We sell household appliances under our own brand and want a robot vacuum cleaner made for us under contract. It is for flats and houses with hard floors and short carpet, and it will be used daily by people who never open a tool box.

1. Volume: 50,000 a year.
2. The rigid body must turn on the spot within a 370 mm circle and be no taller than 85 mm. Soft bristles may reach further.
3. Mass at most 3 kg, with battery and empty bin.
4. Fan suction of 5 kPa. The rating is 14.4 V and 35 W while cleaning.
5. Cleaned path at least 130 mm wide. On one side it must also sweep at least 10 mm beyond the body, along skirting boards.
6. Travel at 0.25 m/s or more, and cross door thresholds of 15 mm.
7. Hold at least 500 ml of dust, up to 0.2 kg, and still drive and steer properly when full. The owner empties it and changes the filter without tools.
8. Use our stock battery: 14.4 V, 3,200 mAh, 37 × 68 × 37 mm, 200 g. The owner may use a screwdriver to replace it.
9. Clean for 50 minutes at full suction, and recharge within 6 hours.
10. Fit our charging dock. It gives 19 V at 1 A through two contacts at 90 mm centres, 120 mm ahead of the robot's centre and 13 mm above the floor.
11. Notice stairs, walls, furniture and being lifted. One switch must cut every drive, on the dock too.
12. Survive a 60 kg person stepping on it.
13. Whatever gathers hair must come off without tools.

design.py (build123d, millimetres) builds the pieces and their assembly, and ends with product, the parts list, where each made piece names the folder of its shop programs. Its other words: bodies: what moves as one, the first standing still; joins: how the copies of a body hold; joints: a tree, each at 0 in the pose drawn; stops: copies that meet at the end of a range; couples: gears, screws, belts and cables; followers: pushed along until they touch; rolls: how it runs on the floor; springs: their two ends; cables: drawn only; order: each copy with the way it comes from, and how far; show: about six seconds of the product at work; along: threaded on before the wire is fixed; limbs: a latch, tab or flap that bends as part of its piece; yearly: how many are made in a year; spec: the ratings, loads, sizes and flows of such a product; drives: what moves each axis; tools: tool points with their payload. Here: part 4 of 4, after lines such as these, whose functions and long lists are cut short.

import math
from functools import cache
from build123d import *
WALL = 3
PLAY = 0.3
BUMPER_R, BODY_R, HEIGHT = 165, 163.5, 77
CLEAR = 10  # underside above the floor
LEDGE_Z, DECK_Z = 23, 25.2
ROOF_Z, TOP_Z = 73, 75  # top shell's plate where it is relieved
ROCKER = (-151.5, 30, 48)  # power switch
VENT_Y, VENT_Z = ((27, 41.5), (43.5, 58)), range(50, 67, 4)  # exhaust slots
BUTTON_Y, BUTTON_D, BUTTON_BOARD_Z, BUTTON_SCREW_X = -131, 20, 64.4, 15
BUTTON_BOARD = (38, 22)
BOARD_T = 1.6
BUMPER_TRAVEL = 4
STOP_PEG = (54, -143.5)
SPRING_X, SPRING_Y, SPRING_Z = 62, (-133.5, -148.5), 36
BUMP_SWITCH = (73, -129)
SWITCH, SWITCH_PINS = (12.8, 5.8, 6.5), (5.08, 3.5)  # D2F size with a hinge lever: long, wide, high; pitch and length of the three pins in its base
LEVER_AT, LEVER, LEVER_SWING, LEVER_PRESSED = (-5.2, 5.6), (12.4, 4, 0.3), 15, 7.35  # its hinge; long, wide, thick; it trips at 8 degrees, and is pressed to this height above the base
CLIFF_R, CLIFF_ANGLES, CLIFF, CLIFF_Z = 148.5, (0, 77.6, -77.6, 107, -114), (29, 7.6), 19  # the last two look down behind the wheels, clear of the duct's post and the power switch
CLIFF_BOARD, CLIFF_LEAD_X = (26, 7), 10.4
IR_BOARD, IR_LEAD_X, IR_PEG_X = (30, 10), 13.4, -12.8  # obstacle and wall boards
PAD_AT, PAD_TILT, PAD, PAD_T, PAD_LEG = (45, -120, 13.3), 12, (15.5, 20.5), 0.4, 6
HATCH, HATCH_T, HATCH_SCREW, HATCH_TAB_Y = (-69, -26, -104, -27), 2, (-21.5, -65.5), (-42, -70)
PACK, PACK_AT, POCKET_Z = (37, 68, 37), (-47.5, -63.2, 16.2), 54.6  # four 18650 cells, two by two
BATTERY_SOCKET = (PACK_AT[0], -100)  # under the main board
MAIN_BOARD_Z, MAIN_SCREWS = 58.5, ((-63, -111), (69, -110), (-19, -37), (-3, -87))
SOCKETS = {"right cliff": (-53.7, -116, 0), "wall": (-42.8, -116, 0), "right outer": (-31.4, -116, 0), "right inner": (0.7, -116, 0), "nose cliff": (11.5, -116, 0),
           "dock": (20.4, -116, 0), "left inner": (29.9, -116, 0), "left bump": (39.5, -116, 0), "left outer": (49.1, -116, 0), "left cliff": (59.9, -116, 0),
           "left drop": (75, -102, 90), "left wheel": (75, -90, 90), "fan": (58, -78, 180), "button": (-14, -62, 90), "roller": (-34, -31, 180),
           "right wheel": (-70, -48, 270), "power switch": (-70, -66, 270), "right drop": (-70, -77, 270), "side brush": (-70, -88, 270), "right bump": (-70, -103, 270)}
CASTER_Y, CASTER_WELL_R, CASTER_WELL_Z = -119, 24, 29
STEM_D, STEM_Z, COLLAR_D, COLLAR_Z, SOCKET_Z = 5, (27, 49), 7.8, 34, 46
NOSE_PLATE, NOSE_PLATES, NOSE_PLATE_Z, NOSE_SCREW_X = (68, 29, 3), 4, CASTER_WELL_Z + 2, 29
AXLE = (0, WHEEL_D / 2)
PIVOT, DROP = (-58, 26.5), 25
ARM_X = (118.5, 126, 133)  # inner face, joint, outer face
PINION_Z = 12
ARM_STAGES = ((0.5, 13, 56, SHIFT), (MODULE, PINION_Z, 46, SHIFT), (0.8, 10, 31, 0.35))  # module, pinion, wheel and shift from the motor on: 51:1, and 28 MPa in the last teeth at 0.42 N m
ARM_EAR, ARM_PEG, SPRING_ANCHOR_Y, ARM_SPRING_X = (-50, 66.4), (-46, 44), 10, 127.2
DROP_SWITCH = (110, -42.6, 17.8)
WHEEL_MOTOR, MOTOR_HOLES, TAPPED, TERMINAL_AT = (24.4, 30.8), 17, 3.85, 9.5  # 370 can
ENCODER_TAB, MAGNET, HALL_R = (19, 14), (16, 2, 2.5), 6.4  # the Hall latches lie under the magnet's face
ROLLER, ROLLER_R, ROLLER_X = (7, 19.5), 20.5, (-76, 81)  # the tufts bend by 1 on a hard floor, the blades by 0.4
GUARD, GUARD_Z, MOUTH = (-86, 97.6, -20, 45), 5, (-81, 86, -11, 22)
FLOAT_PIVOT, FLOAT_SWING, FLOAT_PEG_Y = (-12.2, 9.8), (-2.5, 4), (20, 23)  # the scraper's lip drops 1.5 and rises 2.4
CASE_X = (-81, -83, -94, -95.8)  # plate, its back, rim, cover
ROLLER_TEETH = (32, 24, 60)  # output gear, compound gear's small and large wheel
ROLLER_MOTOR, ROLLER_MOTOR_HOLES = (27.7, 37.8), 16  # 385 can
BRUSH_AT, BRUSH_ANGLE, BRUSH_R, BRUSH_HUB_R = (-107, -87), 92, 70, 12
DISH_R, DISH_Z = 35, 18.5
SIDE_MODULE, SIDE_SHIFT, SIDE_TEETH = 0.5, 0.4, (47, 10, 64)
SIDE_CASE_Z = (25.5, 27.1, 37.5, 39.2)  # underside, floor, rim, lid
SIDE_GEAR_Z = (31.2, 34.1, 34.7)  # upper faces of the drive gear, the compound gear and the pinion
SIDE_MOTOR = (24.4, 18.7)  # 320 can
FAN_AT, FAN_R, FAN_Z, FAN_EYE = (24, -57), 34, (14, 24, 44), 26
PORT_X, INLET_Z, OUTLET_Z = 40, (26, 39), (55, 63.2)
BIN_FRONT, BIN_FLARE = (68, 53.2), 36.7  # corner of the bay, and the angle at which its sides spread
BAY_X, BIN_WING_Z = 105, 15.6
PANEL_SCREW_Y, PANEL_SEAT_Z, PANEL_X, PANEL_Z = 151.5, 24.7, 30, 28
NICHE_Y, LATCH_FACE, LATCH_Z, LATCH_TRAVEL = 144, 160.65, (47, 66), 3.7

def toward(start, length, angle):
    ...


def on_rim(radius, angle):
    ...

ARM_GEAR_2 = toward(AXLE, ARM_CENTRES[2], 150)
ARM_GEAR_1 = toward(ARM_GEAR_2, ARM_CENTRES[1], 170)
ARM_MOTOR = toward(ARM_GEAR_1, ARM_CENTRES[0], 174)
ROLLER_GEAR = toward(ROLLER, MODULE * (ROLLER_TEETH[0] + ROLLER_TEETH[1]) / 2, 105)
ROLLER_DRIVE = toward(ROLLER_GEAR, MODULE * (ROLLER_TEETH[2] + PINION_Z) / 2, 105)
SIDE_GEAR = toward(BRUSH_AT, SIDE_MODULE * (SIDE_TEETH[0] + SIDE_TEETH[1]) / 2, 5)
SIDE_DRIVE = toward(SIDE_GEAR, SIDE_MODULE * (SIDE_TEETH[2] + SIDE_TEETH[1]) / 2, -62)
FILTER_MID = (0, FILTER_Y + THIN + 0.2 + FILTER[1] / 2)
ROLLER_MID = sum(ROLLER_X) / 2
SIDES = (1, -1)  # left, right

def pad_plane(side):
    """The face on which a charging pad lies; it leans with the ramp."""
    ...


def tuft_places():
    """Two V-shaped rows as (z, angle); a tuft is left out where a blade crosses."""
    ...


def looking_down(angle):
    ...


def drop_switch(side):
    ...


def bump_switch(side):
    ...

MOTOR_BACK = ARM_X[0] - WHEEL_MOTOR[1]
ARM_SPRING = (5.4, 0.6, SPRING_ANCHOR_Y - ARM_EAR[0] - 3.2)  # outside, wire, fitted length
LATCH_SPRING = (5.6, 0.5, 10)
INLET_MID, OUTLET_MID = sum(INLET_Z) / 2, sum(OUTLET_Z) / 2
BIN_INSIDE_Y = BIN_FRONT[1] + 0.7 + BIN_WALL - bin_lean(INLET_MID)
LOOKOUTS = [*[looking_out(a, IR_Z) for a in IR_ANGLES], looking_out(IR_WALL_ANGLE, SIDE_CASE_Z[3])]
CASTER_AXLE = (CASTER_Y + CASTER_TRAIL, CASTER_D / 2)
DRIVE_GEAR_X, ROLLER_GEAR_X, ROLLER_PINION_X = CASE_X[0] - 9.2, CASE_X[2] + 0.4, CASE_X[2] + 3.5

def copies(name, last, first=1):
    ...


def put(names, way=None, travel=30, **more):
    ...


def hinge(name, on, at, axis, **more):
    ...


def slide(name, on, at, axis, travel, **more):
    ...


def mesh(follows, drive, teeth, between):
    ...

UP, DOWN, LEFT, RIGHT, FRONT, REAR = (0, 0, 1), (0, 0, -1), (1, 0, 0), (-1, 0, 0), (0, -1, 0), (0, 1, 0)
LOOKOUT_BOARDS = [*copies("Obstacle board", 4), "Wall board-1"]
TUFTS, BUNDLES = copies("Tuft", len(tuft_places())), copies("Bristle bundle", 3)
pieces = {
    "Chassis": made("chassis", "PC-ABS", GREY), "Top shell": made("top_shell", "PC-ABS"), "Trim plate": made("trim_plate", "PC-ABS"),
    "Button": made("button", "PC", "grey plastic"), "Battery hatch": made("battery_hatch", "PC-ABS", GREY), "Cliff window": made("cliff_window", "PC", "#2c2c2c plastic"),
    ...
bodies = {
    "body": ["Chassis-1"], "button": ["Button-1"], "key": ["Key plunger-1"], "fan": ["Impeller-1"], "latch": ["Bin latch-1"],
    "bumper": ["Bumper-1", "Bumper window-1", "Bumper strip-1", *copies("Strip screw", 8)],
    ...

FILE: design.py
joins = [
    ["Trim plate-1", "Top shell-1", "glue"], ["Key switch-1", "Button board-1", "solder"], ["Battery pad-1", "Chassis-1", "glue"], ["Bumper window-1", "Bumper-1", "glue"],
    ["Power switch-1", "Chassis-1", "press"],  # its own spring clips hold it in the panel
    *[[name, "Chassis-1", "stake"] for name in copies("Charging pad", 2)],
    # Hot-melt fixes the switches and cliff sensors in their seats, and relieves their leads
    *[[name, "Chassis-1", "glue"] for name in copies("Cliff window", 10) + copies("Bump switch", 2) + copies("Drop switch", 2)],
    *[[f"Cliff board-{(n + 1) // 2}", f"Cliff window-{n}", "glue"] for n in range(1, 11)],
    *[[hood, board, "glue"] for hood, board in zip(copies("Sensor hood", 5), LOOKOUT_BOARDS)],
    ["Caster stem-1", "Caster fork-1", "press"], ["Caster pin-1", "Caster fork-1", "snap"], ["Caster clip-1", "Caster stem-1", "snap"],
    ["Roller pinion-1", "Roller rotor-1", "press"], ["Roller gear pin-1", "Roller gear case-1", "press"],
    ["Bearing outer ring-1", "Roller gear case-1", "glue"], ["Roller drive gear-1", "Bearing inner ring-1", "press"],
    ["Roller blades-1", "Roller core-1", "overmould"], ["Drive plug-1", "Roller core-1", "glue"], ["Idle plug-1", "Roller core-1", "glue"],
    *[[name, "Roller core-1", "press"] for name in TUFTS],  # each tuft is folded round a wire staple that bites into its hole
    ["Roller pin-1", "Idle plug-1", "press"], ["Brush guard-1", "Chassis-1", "snap"], *[[name, "Brush guard-1", "press"] for name in copies("Float pin", 2)],
    ["Side pinion-1", "Side rotor-1", "press"], ["Side gear pin-1", "Side gear case-1", "press"], ["Side brush hub-1", "Side drive gear-1", "snap"],
    *[["Side brush hub-1", name, "overmould"] for name in BUNDLES],
    ["Duct lid-1", "Duct tray-1", "weld"], ["Blower gasket-1", "Blower-1", "glue"], ["Throat gasket-1", "Duct tray-1", "glue"],
    ["Outlet gasket-1", "Chassis-1", "glue"], ["Inlet gasket-1", "Chassis-1", "glue"], ["Head gasket-1", "Chassis-1", "glue"],
    ["Inlet flap-1", "Bin-1", "glue"],  # along its top edge only
    ["Filter gasket-1", "Filter frame-1", "glue"], ["Filter mesh-1", "Filter frame-1", "glue"], ["Filter seal-1", "Filter mesh-1", "glue"],
    ["Lid seal-1", "Bin lid-1", "glue"], ["Bin lid-1", "Bin-1", "snap"],
]

joints = [
    hinge("caster", "body", (0, CASTER_Y, COLLAR_Z), UP), hinge("caster roller", "caster", (0, *CASTER_AXLE), LEFT),
    hinge("roller", "body", (ROLLER_MID, *ROLLER), LEFT), hinge("roller gear", "body", (ROLLER_GEAR_X, *ROLLER_GEAR), LEFT), hinge("roller rotor", "body", (CASE_X[0], *ROLLER_DRIVE), LEFT),
    hinge("side brush", "body", (*BRUSH_AT, DISH_Z), UP), hinge("side gear", "body", (*SIDE_GEAR, SIDE_GEAR_Z[0]), UP), hinge("side rotor", "body", (*SIDE_DRIVE, SIDE_CASE_Z[3]), UP),
    hinge("floating frame", "body", (ROLLER_MID, *FLOAT_PIVOT), LEFT, range=list(FLOAT_SWING), holds_by="load", lifted=True),  # the floor lifts it
    hinge("fan", "body", (*FAN_AT, FAN_Z[1]), UP),
    slide("bumper", "body", (0, STOP_PEG[1], LEDGE_Z), REAR, BUMPER_TRAVEL),  # struck from the side, it also swings about the far peg and trips the near switch
    slide("button", "body", (0, BUTTON_Y, ROOF_Z), DOWN, 0.3) | {"range": [-PLAY, 0.3]}, slide("key", "body", (0, BUTTON_Y, BUTTON_BOARD_Z + 4), DOWN, 0.3),
    slide("bin", "body", (0, BIN_FRONT[1], BIN_WING_Z), REAR, 120, comes_out=True, after={"latch": LATCH_TRAVEL}),
    slide("latch", "bin", (0, PANEL_SCREW_Y, LATCH_Z[0]), DOWN, LATCH_TRAVEL),
]

couples = [
    mesh("roller gear", "roller", (ROLLER_TEETH[1], ROLLER_TEETH[0]), ["Roller gear-1", "Roller drive gear-1"]),
    mesh("roller rotor", "roller gear", (PINION_Z, ROLLER_TEETH[2]), ["Roller pinion-1", "Roller gear-1"]),
    mesh("side gear", "side brush", (SIDE_TEETH[1], SIDE_TEETH[0]), ["Side gear-1", "Side drive gear-1"]),
    mesh("side rotor", "side gear", SIDE_TEETH[1:], ["Side pinion-1", "Side gear-1"]),
]
followers = [{"joint": "key", "between": ["Key plunger-1", "Button-1"], "toward": -1}]
stops = [{"joint": "bumper", "at": at, "between": [name, "Chassis-1"]} for at, name in ((0, "Bumper strip-1"), (BUMPER_TRAVEL, "Bumper-1"))]
stops += [{"joint": "floating frame", "at": at, "between": ["Floating frame-1", name]} for at, name in zip(FLOAT_SWING, ("Brush guard-1", "Brush housing-1"))]
# The air stream lifts the flap; it falls shut when the fan stops
limbs = [{"name": "flap", "of": "Inlet flap-1", "box": [[-PORT_X - 3, INLET_MID - INLET_Z[1], -1], [PORT_X + 3, 10, 2]], "at": [0, BIN_INSIDE_Y + 0.25, INLET_Z[1]], "axis": list(LEFT), "range": [0, 70]}]
springs = [{"copy": "Latch spring-1", "from": ["bin", [0, PANEL_SCREW_Y, LATCH_Z[0] - LATCH_SPRING[2]]], "to": ["latch", [0, PANEL_SCREW_Y, LATCH_Z[0]]]}]
drives = [
    {"joint": "roller", "by": ["Roller motor-1", "Roller rotor-1"], "rated": 0.04, "peak": 0.16, "speed": 7800},
    {"joint": "side brush", "by": ["Side motor-1", "Side rotor-1"], "rated": 0.03, "peak": 0.12, "speed": 900},
    {"joint": "fan", "by": ["Blower-1", "Impeller-1"], "rated": 0.008, "peak": 0.016, "speed": 132000},
]
modules = []

# The two wheel modules, and the bumper's spring and switch on each side
for n, s, side, tyre in ((1, 1, "left", "Chevron tyre-1"), (2, -1, "right", "Block tyre-1")):
    case, lid, cover = (f"{side.title()} {name}-1" for name in ("arm case", "arm lid", "wheel cover"))
    arm, wheel, first, second, rotor, drop, bump = (f"{side} {name}" for name in ("arm", "wheel", "first gear", "second gear", "rotor", "drop switch", "bump switch"))
    arm_screws, motor_screws, pins = copies("Arm screw", 4 * n, 4 * n - 3), copies("Wheel motor screw", 2 * n, 2 * n - 1), [f"First gear pin-{n}", f"Second gear pin-{n}"]
    outside, inside = (s, 0, 0), (-s, 0, 0)
    bodies |= {
        arm: [case, lid, *arm_screws, *motor_screws, *pins, f"Axle bush-{n}", f"Wheel motor-{n}", f"Encoder board-{n}"],
        wheel: [f"Axle-{n}", f"Axle gear-{n}", f"Wheel hub-{n}", tyre], first: [f"First arm gear-{n}"], second: [f"Second arm gear-{n}"],
        rotor: [f"Wheel rotor-{n}", f"Wheel pinion-{n}", f"Encoder magnet-{n}"], drop: [f"Drop lever-{n}"], bump: [f"Bump lever-{n}"],
    }
    joins += [[a, b, "press"] for a, b in ((f"Axle bush-{n}", case), (pins[0], case), (pins[1], case), (f"Pivot pin-{n}", cover), (f"Wheel hub-{n}", f"Axle-{n}"),
                                           (tyre, f"Wheel hub-{n}"), (f"Wheel pinion-{n}", f"Wheel rotor-{n}"), (f"Encoder magnet-{n}", f"Wheel rotor-{n}"))]
    joins += [[f"Encoder board-{n}", f"Wheel motor-{n}", "solder"]]
    joints += [
        hinge(arm, "body", (s * ARM_X[1], *PIVOT), RIGHT, range=[0, DROP], lifted=True, after={"side brush": 60} if s < 0 else {}),
        *[hinge(name, arm, (s * ARM_X[0], *at), LEFT) for name, at in ((wheel, AXLE), (second, ARM_GEAR_2), (first, ARM_GEAR_1), (rotor, ARM_MOTOR))],
        *[hinge(name, "body", (place * Pos(LEVER_AT[0], 0, LEVER_AT[1])).position, Plane(place).y_dir, range=[0, LEVER_SWING]) for name, place in ((drop, drop_switch(s)), (bump, bump_switch(s)))],
    ]
    couples += [
        mesh(second, wheel, ARM_STAGES[2][1:3], [f"Second arm gear-{n}", f"Axle gear-{n}"]),
        mesh(first, second, ARM_STAGES[1][1:3], [f"First arm gear-{n}", f"Second arm gear-{n}"]),
        mesh(rotor, first, ARM_STAGES[0][1:3], [f"Wheel pinion-{n}", f"First arm gear-{n}"]),
    ]
    followers += [{"joint": drop, "between": [f"Drop lever-{n}", case], "toward": -1}, {"joint": bump, "between": [f"Bump lever-{n}", "Bumper-1"], "toward": -1}]
    stops += [{"joint": arm, "at": at, "between": [name, cover]} for at, name in ((0, case), (DROP, lid))]
    springs += [
        {"copy": f"Wheel spring-{n}", "from": ["body", [s * ARM_SPRING_X, SPRING_ANCHOR_Y, ARM_EAR[1]]], "to": [arm, [s * ARM_SPRING_X, SPRING_ANCHOR_Y - ARM_SPRING[2], ARM_EAR[1]]]},
        {"copy": f"Bumper spring-{n}", "from": ["body", [s * SPRING_X, SPRING_Y[0], SPRING_Z]], "to": ["bumper", [s * SPRING_X, SPRING_Y[1], SPRING_Z]]},
    ]
    drives += [{"joint": wheel, "by": [f"Wheel motor-{n}", f"Wheel rotor-{n}"], "rated": 0.1, "peak": 0.42, "speed": 490}]
    modules += [
        {"group": wheel, "steps": [put(f"Wheel hub-{n}"), put(tyre, outside)]},
        {"group": arm, "steps": [
            put(case), put([f"Axle bush-{n}", *pins], outside), put([f"Wheel motor-{n}", f"Wheel rotor-{n}"], inside), put(motor_screws, outside), put(f"Wheel pinion-{n}", outside),
            put(f"Axle gear-{n}", outside), put(f"Axle-{n}", outside), put(f"@{wheel}", inside, 60), put(f"Second arm gear-{n}", outside), put(f"First arm gear-{n}", outside),
            put(lid, outside), put(arm_screws, outside), put(f"Encoder board-{n}", inside), put(f"Encoder magnet-{n}", inside)]},
        {"group": f"{side} module", "steps": [put(cover), put(f"Pivot pin-{n}", inside, 45), put(f"@{arm}", inside, 50), put(f"Pivot keeper-{n}", inside), put(f"Wheel spring-{n}", UP)]},
    ]

order = modules + [
    *[{"group": f"lookout {n}", "steps": [put(board), put(f"Sensor hood-{n}", Plane(place).z_dir)]} for n, (board, place) in enumerate(zip(LOOKOUT_BOARDS, LOOKOUTS), 1)],
    {"group": "button board", "steps": [put("Button board-1"), put(["Key switch-1", "Key plunger-1"], UP)]},
    {"group": "caster", "steps": [put("Caster roller-1"), put("Caster pin-1", LEFT, 40), put("Caster fork-1", UP), put("Caster stem-1", UP)]},
    {"group": "roller", "steps": [
        put("Roller core-1"), put("Roller blades-1", UP), *[put(name, (0, math.sin(math.radians(a)), -math.cos(math.radians(a))), 15) for name, (_, a) in zip(TUFTS, tuft_places())],
        put("Drive plug-1", RIGHT), put("Idle plug-1", LEFT), put("Roller felt-1", LEFT), put("Bearing cap-1", LEFT), put("Roller pin-1", LEFT)]},
    {"group": "roller drive", "steps": [
        put("Roller gear case-1"), put(["Bearing outer ring-1", "Bearing inner ring-1"], RIGHT), put("Roller gear pin-1", RIGHT), put(["Roller motor-1", "Roller rotor-1"], LEFT),
        put(copies("Roller motor screw", 2), RIGHT), put("Roller pinion-1", RIGHT), put("Roller drive gear-1", RIGHT), put("Roller gear-1", RIGHT),
        put("Roller gear cover-1", RIGHT), put(copies("Gear cover screw", 3), RIGHT)]},
    {"group": "brush head", "steps": [put("Brush housing-1"), put("@roller", DOWN, 50), put("@roller drive", RIGHT, 60), put(copies("Ear screw", 2), LEFT)]},
    {"group": "floating frame", "steps": [put("Floating frame-1"), put("Scraper-1", DOWN), put("Scraper strip-1", DOWN), put(copies("Scraper screw", 4), DOWN)]},
    {"group": "guard", "steps": [put("Brush guard-1"), put("@floating frame", None, path=[[0, 0, 4], [0, -3, 30]]), put("Float pin-1", LEFT), put("Float pin-2", RIGHT)]},
    {"group": "side lid", "steps": [
        put("Side gear lid-1"), put(["Side motor-1", "Side rotor-1"], UP), put(copies("Side motor screw", 2), DOWN), put("Side pinion-1", DOWN), put("@lookout 5", UP)]},
    {"group": "side drive", "steps": [put("Side gear case-1"), put("Side gear pin-1", UP), put("Side drive gear-1", UP), put("Side gear-1", UP), put("@side lid", UP)]},
    {"group": "side brush", "steps": [put(BUNDLES), put("Side brush hub-1", UP), put("Brush felt-1", UP)]},
    {"group": "duct", "steps": [put("Duct tray-1"), put("Duct lid-1", UP), put("Throat gasket-1", REAR)]},
    {"group": "top", "steps": [
        put("Top shell-1"), put("Trim plate-1", UP), put("Button-1", DOWN), put("@button board", DOWN), put(copies("Button board screw", 2), DOWN)]},
    {"group": "bumper", "steps": [put("Bumper-1"), put("Bumper window-1", REAR, 120)]},
    {"group": "filter", "steps": [put("Filter frame-1"), put("Filter mesh-1", UP, 40), put("Filter seal-1", UP, 40), put("HEPA filter-1", UP, 40), put("Filter gasket-1", FRONT)]},
    {"group": "lid", "steps": [put("Bin lid-1"), put("Lid seal-1", DOWN)]},
    {"group": "panel", "steps": [put("Rear panel-1"), put("Latch spring-1", UP, 45), put("Bin latch-1", FRONT)]},
    {"group": "bin", "steps": [put("Bin-1"), put("Inlet flap-1", REAR), put("@panel", UP, 60), put("Panel screw-1", DOWN), put("@filter", UP, 40), put("@lid", UP)]},
    put("Chassis-1"),
    put(copies("Charging pad", 2), (0, -math.sin(math.radians(PAD_TILT)), -math.cos(math.radians(PAD_TILT)))), put(copies("Cliff window", 10), DOWN),
    put(copies("Cliff board", 5), UP, 60), *[put(f"@lookout {n}", UP, 60) for n in range(1, 5)],
    *[put([f"{name} switch-{n}", f"{name} lever-{n}"], UP, 70) for name in ("Bump", "Drop") for n in (1, 2)],
    put("Power switch-1", RIGHT), put(["Inlet gasket-1", "Outlet gasket-1"], REAR), put("Head gasket-1", FRONT, 10), put("Battery pad-1", DOWN, 60),
    put("@caster", DOWN, 50), put("Caster clip-1", RIGHT, 10), *[put(name, UP, 50) for name in copies("Balance plate", NOSE_PLATES)], put(copies("Balance plate screw", 2), UP, 50),
    put("@brush head", UP, 90), put(copies("Housing screw", 2), UP, 70), put("Housing floor screw-1", DOWN),
    put("@side drive", UP, 90), put(copies("Side case screw", 2), UP, 50),
    put("@left module", UP, 90), put("@right module", UP, 90), put(copies("Cover screw", 4) + copies("Keeper screw", 2), UP, 60),
    put(copies("Blower mount", 3), UP, 60), put(["Blower-1", "Impeller-1"], UP, 80), put(copies("Blower mount", 6, 4), UP, 60),
    put(copies("Blower washer", 3), UP, 60), put(copies("Blower screw", 3), UP, 60), put("Blower gasket-1", UP, 40),
    put("@duct", UP, 40), put(copies("Duct screw", 3), UP, 40), put("Main board-1", UP), put(copies("Main board screw", 4), UP),
    put("@bin", REAR, 130), put("@top", UP, 80), put(copies("Shell screw", 8), DOWN, 70),
    put(copies("Bumper spring", 2), FRONT), put("@bumper", FRONT, 180), put("Bumper strip-1", DOWN), put(copies("Strip screw", 8), DOWN),
    put("Battery-1", DOWN, 60), put("Battery hatch-1", (1, 0, -0.3), 50, turn={"at": [HATCH[0] + 0.25, 0, CLEAR], "axis": REAR, "angle": 20}), put("Hatch screw-1", DOWN),
    put("@guard", (0, 1, -1), turn={"at": [0, GUARD[2], CLEAR + WALL], "axis": RIGHT, "angle": 30}), put("@side brush", DOWN),
]


def lead(d, colour, *points):
    """A lead through those points; they lie on the body unless another is named first."""
    named = [p if isinstance(p[0], str) else ("body", p) for p in points]
    spots = [Vector(p) for _, p in named]
    ways = [sum(((b - a).normalized() for a, b in zip(near, near[1:])), Vector()).normalized() for k in range(len(spots)) for near in [spots[max(k - 1, 0):k + 2]]]
    return {"d": d, "finish": f"{colour} plastic", "through": [[body, [round(v, 1) for v in p], [round(v, 2) for v in way]] for (body, _), p, way in zip(named, spots, ways)]}


def plug(socket, aside=0.0, straight=6, deep=1):
    """The last two points of a lead: in front of a socket of the main board, and in its mouth."""
    x, y, way = SOCKETS[socket]
    return [(*toward(toward((x, y), aside, way), out, way - 90), MAIN_BOARD_Z + BOARD_T + 2.5) for out in (straight, -deep)]


def loop(*points):
    """Five points on the arc through these three."""
    return [tuple(Edge.make_three_point_arc(*points) @ (k / 4)) for k in range(5)]


def encoder_plug(s, k):
    """The first two points of a wheel's lead, in and before the socket of its encoder board."""
    return [("left arm" if s > 0 else "right arm", (s * (MOTOR_BACK - 3.8), ARM_MOTOR[0] - ENCODER_TAB[0] - out, ARM_MOTOR[1] + 3.1 * k)) for out in (-1, 4)]


def battery_lead(k):
    """Down in front of the cells, back and forth under them, and up to the socket: 180 long, so that the pack lies beside the robot while its plug is pulled."""
    (x, y), z, bend = BATTERY_SOCKET, PACK_AT[2] - 1.5, 5
    lane, turn, pin, side = 8 + 1.6 * k, PACK_AT[1] + 18, x - 2.5 * k, 0.3 * bend
    corner = lambda at: [*loop((at, y, z + bend), (at, y + side, z + side), (at, y + bend, z))[::2], (at, y + 2 * bend, z), (at, turn - bend, z)]
    return [(x + lane, y + 3, z + 13), *corner(x + lane), *loop((x + lane, turn, z), (x, turn + lane, z), (x - lane, turn, z)), *corner(x - lane)[::-1], (pin, y, MAIN_BOARD_Z - 14), (pin, y, MAIN_BOARD_Z - 6)]


def button_lead(aside):
    """One wire of the ribbon; its loop over the main board lets the top shell be lifted by 80."""
    y, z, high = BUTTON_Y + BUTTON_BOARD[1] / 2, BUTTON_BOARD_Z + BOARD_T + 2, ROOF_Z - 2.6
    turn = lambda centre, radius, *angles: [(*toward(centre, radius, a), high) for a in angles]
    return [(aside, y - 1, z), (aside, y + 4, z + 0.4), *turn((-9, -110), 9 + aside, 30, 60, 90), *turn((-44, -92), 9 - aside, 270, 225, 180, 135, 90),
            *turn((-6, -72.5), 10.5 + aside, 270, 315), (4.5 + aside, -72.5, z), (1.4 + 0.7 * aside, -65.1 + 0.7 * aside, z - 3), *plug("button", aside, 7)]


def on_piece(place, *point):
    return tuple((place * Pos(*point)).position)


def round_the_front(radius, z, *angles):
    return [(*on_rim(radius, a), z) for a in angles]


def behind(place, x=IR_LEAD_X):
    """The first two points of an infrared board's lead."""
    return [on_piece(place, x, 0, z) for z in (0, -4.5)]


def over_the_cover(s):
    """From a cliff sensor up beside the wheel cover, and round its front corner."""
    return [*behind(looking_down(s * CLIFF_ANGLES[1]), CLIFF_LEAD_X), (s * 143, -48, 52), (s * 143, -62, 65), (s * 135, -70.5, 67.5), (s * 114, -72, 67.5)]


# Rails
#   Battery   14.4 V (12 to 16.8), 2.9 A running and 5.5 A at most: pack, JST XH with two contacts a pole (6 A), 6 A fuse, JST VH (10 A), power switch.
#             The switch is the stop: every drive lies behind it and the charger before it, so it cuts the drives on the dock too.
#   Dock      19 V, 1 A: the two pads, behind a diode, to the MAX1873T charger, 0.8 A. It is off unless the controller, which reads the pack's thermistor and has a watchdog, holds it on.
#   3.3 V     2 A, AP63203, fed through diodes from the switch or the dock: controller, radio, gyroscope, encoders, receivers, button board; pulsed, the infrared emitters.
# Loads, their driver or input, and their lead, each with a keyed plug of its own; pulse width holds the 12 V motors to their voltage, and starts the wheels over 0.5 s
#   Wheel motors, 0.17 A, limited to 0.6 A  DRV8870 each          six cores to "left wheel" and "right wheel", with the Hall encoders (timer inputs)
#   Roller motor, 0.55 A, cut off at 2 A    CSD17307 and shunt    two wires to "roller" (XH, 3 A)
#   Side brush motor, 0.1 A                 AO3400A and shunt     two wires to "side brush"; with red on the supply, both brush motors turn clockwise, seen from the shaft
#   Blower, 1.7 A, 2.1 A at 12 V            its own driver        four wires to "fan" (XH, 3 A): red supply, black ground, yellow speed, blue tachometer
#   Cliff boards                            analogue inputs       four cores to "nose cliff", five each to "left cliff" and "right cliff", as a side board passes on the one behind its wheel; read with the emitter on and off
#   Obstacle and wall boards                analogue and digital  five cores each, to the "inner", "outer" and "wall" sockets; their five 38 kHz receivers find the dock
#   Bump and drop switches                  digital inputs        two wires each, to the "bump" and "drop" sockets
#   Key, lamps, remote receiver             digital pins          seven-wire ribbon to "button"
rocker_tags = [(ROCKER[0] + 17.1, ROCKER[1], ROCKER[2] + s * 3.5) for s in SIDES]
roller_tags = [(CASE_X[0] + ROLLER_MOTOR[1] + 3.5, *toward(ROLLER_DRIVE, TERMINAL_AT, a)) for a in (15, 195)]
side_tags = [(*toward(SIDE_DRIVE, TERMINAL_AT, a), SIDE_CASE_Z[3] + SIDE_MOTOR[1] + 3.5) for a in (28, 208)]
pad_legs = [on_piece(pad_plane(s).location, -s * 5.5, 0, 2.8) for s in SIDES]
WHEEL_LEAD = ((1, "red", -1), (1.6, "grey", 0), (1, "black", 1))  # two motor wires beside the encoder's four-core lead
cables = [
    *[lead(1.5, colour, *battery_lead(k)) for k, colour in enumerate(("black", "black", "yellow", "red", "red"), -2)][::-1],
    lead(1.8, "red", rocker_tags[0], (-128, 31, 55), (-120, 33, 64), (-105, 32, 68.5), (-98, 20, 69), (-98, -25, 69), (-92, -58, 69), *plug("power switch", 2, 8, 8)),
    lead(1.8, "red", rocker_tags[1], (-128, 34, 47), (-125, 38, 56), (-116, 38, 63), (-103, 35, 66.5), (-98, 24, 67), (-98, -25, 67), (-90, -56, 67.5), *plug("power switch", -2, 8, 8)),
    lead(1.2, "red", pad_legs[0], (39, -121, 28), (38, -123, 44), (30, -128, 51), (21, -129, 57), *plug("dock", -1, 5)),
    lead(1.2, "black", pad_legs[1], (-39, -121, 28), (-38, -123, 44), (-26, -128, 51), (10, -131, 52), (21.5, -131, 57), *plug("dock", 1, 5)),
    *[lead(d, colour, *encoder_plug(1, k), (87.1 + k, -86.8 + k, 46.5 + k), *loop((95, -90 + 1.5 * k, 46.5), (103, -90 + 1.5 * k, 54.5), (95, -90 + 1.5 * k, 62.6)), *plug("left wheel", 5 * k))
      for d, colour, k in WHEEL_LEAD],
    *[lead(d, colour, *encoder_plug(-1, k), *loop((-84, -78, 48 + 2 * k), (-89, -87 + 1.5 * k, 55.3), (-94, -78, 62.6 - 1.5 * k)),
           *loop((-94, -59, 62.6 - 1.5 * k), (-90.8 + k, -51.2 - k, 62.6 - k), (-83, -48 - 2.5 * k, 62.6))[::2], *plug("right wheel", 5 * k, 4))
      for d, colour, k in WHEEL_LEAD],
    lead(1.2, "red", roller_tags[0], (-35.5, 2, 60.5), (-33, -12, 62.6), *plug("roller", -1)), lead(1.2, "black", roller_tags[1], (-36, -15, 56.5), *plug("roller", 1)),
    lead(1, "black", side_tags[0], (-76.5, -97.5, 65.5), *loop((-80, -97, 68), (-84, -93, 65), (-80, -89, 62.6))[1:], *plug("side brush", 1)), lead(1, "red", side_tags[1], (-91, -104, 65), (-85, -91, 64.5), *plug("side brush", -1)),
    *[lead(1.1, colour, (*toward(FAN_AT, 19, -45 + 3.5 * k), FAN_Z[0] + 1.2), (44 + k, -78 + k, 19), (54, -87, 21 + k), (65 + k, -86, 31), (67 + k, -76, 45),
           *loop((62 + 2 * k, -70, 51), (59 + 2 * k, -64.5, 57), (58 + 2 * k, -70, 62.6))[1:], *plug("fan", -2 * k, 4))
      for k, colour in ((-1.5, "blue"), (-0.5, "yellow"), (0.5, "black"), (1.5, "red"))],
    *[lead(0.8, "grey", *button_lead(1.25 * k)) for k in range(-3, 4)],
    lead(1.5, "grey", *behind(looking_down(0), CLIFF_LEAD_X), (10.4, -148, 49), (10, -143, 57), (9, -133, 59), *plug("nose cliff")),
    lead(1.5, "grey", *over_the_cover(1), *round_the_front(131, 69.5, 48, 37), (70, -123, 67), (63, -126.5, 63.6), *plug("left cliff", 0, 5)),
    lead(1.5, "grey", *over_the_cover(-1), *round_the_front(131, 70, -48, -37), (-65, -124, 67), (-57, -126.5, 63.6), *plug("right cliff", 0, 5)),
    # From each rear cliff board, past the outside of the wheel cover, to the side board ahead of it
    *[lead(1.5, "grey", *behind(looking_down(angle), CLIFF_LEAD_X), *via, (s * 141.7, 13, 62), (s * 142.5, 0, 59), (s * 146, -14, 45), *behind(looking_down(s * CLIFF_ANGLES[1]), -CLIFF_LEAD_X)[::-1])
      for s, angle, via in ((1, CLIFF_ANGLES[3], [(143.5, 25, 38), (142, 21.3, 50)]), (-1, CLIFF_ANGLES[4], [(-138, 46, 44), (-138, 39, 57), (-141, 27, 63.5)]))],
    lead(1.6, "grey", *behind(LOOKOUTS[0]), (31, -130, 64), *plug("left inner")),
    lead(1.6, "grey", *behind(LOOKOUTS[1]), (-29, -134, 62), (-20, -134, 58.5), (-8, -133, 58), (0, -128, 60.5), *plug("right inner", 0, 5)),
    *[lead(1.6, "grey", *behind(place), (s * 84, -108.5, 66.6), (s * 76, -115, 66), (s * 64, -130, 64), (SOCKETS[socket][0] + s * 4, -129.5, 62.6), *plug(socket))
      for s, place, socket in ((1, LOOKOUTS[2], "left outer"), (-1, LOOKOUTS[3], "right outer"))],
    lead(1.6, "grey", *behind(LOOKOUTS[4]), *round_the_front(136, 68.6, -46, -40, -31), (-56, -128, 67), (-46, -126.5, 64.5), *plug("wall", 0, 5)),
    *[lead(0.9, colour, on_piece(bump_switch(s), SWITCH_PINS[0] * (k - 1) / 2, 0, -3), (s * (BUMP_SWITCH[0] + 2.4 + k / 2), -125.8, 37 + 2 * k), (s * 75 + k / 2, -126, 52), *[(x, y, z + k / 2) for x, y, z in via], *plug(socket, k * 0.6, 4))
      for s, socket, via in ((1, "left bump", [(70, -125, 57.5), (52, -126, 58), (42, -125, 60)]), (-1, "right bump", [(-77, -122, 59), (-78, -108, 62.6)])) for k, colour in zip(SIDES, ("white", "blue"))],
    *[lead(0.9, colour, on_piece(drop_switch(s), SWITCH_PINS[0] * (k - 1) / 2, 0.9 * k, -2.5), (s * 103.4, DROP_SWITCH[1] + 0.9 * k * s, 15.6), (s * 101.1, DROP_SWITCH[1] + 0.8 * k * s, 19), (s * 100.9, -43 + k * s, 24.6),
           (s * 96.5, -46 + k * s, 27.5), *[(x, y, z + k / 2) for x, y, z in via], *plug(socket, k * 0.6, 4))
      for s, socket, via in ((1, "left drop", [(92, -66, 27), (88, -98, 38), (84, -102, 58)]), (-1, "right drop", [(-80, -55, 29), (-73, -66, 42), (-77, -75, 58)])) for k, colour in zip(SIDES, ("white", "blue"))],
]

product = {
    "name": "AECO robot vacuum cleaner",
    "yearly": 50000,
    "pieces": pieces, "bodies": bodies, "joins": joins, "joints": joints, "stops": stops, "couples": couples, "followers": followers, "limbs": limbs, "springs": springs, "drives": drives,
    "tools": [{"on": "Bin-1", "at": [0, 100, 30], "payload_kg": 0.2}],
    "rolls": {"along": list(FRONT), "wheels": [["left wheel", "Chevron tyre-1"], ["right wheel", "Block tyre-1"], ["caster roller", "Caster roller-1"]]},
    "cables": cables, "order": order,
    "show": [
        {"move": {"side brush": 360, "roller": 720, "fan": 1440}, "seconds": 1, "steady": True},
        {"move": {"roll": 300, "side brush": 1440, "roller": 2880, "fan": 5760}, "seconds": 3, "steady": True},
        {"move": {"bumper": BUMPER_TRAVEL, "floating frame": FLOAT_SWING[1]}, "seconds": 0.3},
        {"move": {"bumper": 0, "floating frame": 0, "roll": 200, "caster": 180, "side brush": 2160, "roller": 4320, "fan": 8640}, "seconds": 1.7},
    ],
    "spec": {"size": [None, None, HEIGHT], "grams": 2500, "volts": 14.4, "watts": 35,
             # The air's way from the roller into the bin, and from the filter through the blower to the exhaust slots; between them it passes the pores of mesh and filter
             "flows": [{"of": "air", "bar": 0.05, "in": [0, 30, INLET_MID], "out": [0, FILTER_MID[1], INLET_MID], "open": {"flap": 70}, "bore": 10},
                       {"of": "air", "bar": 0.05, "in": [0, FILTER_MID[1], OUTLET_MID], "out": [150, sum(VENT_Y[1]) / 2, OUTLET_MID], "bore": 5}]},
}
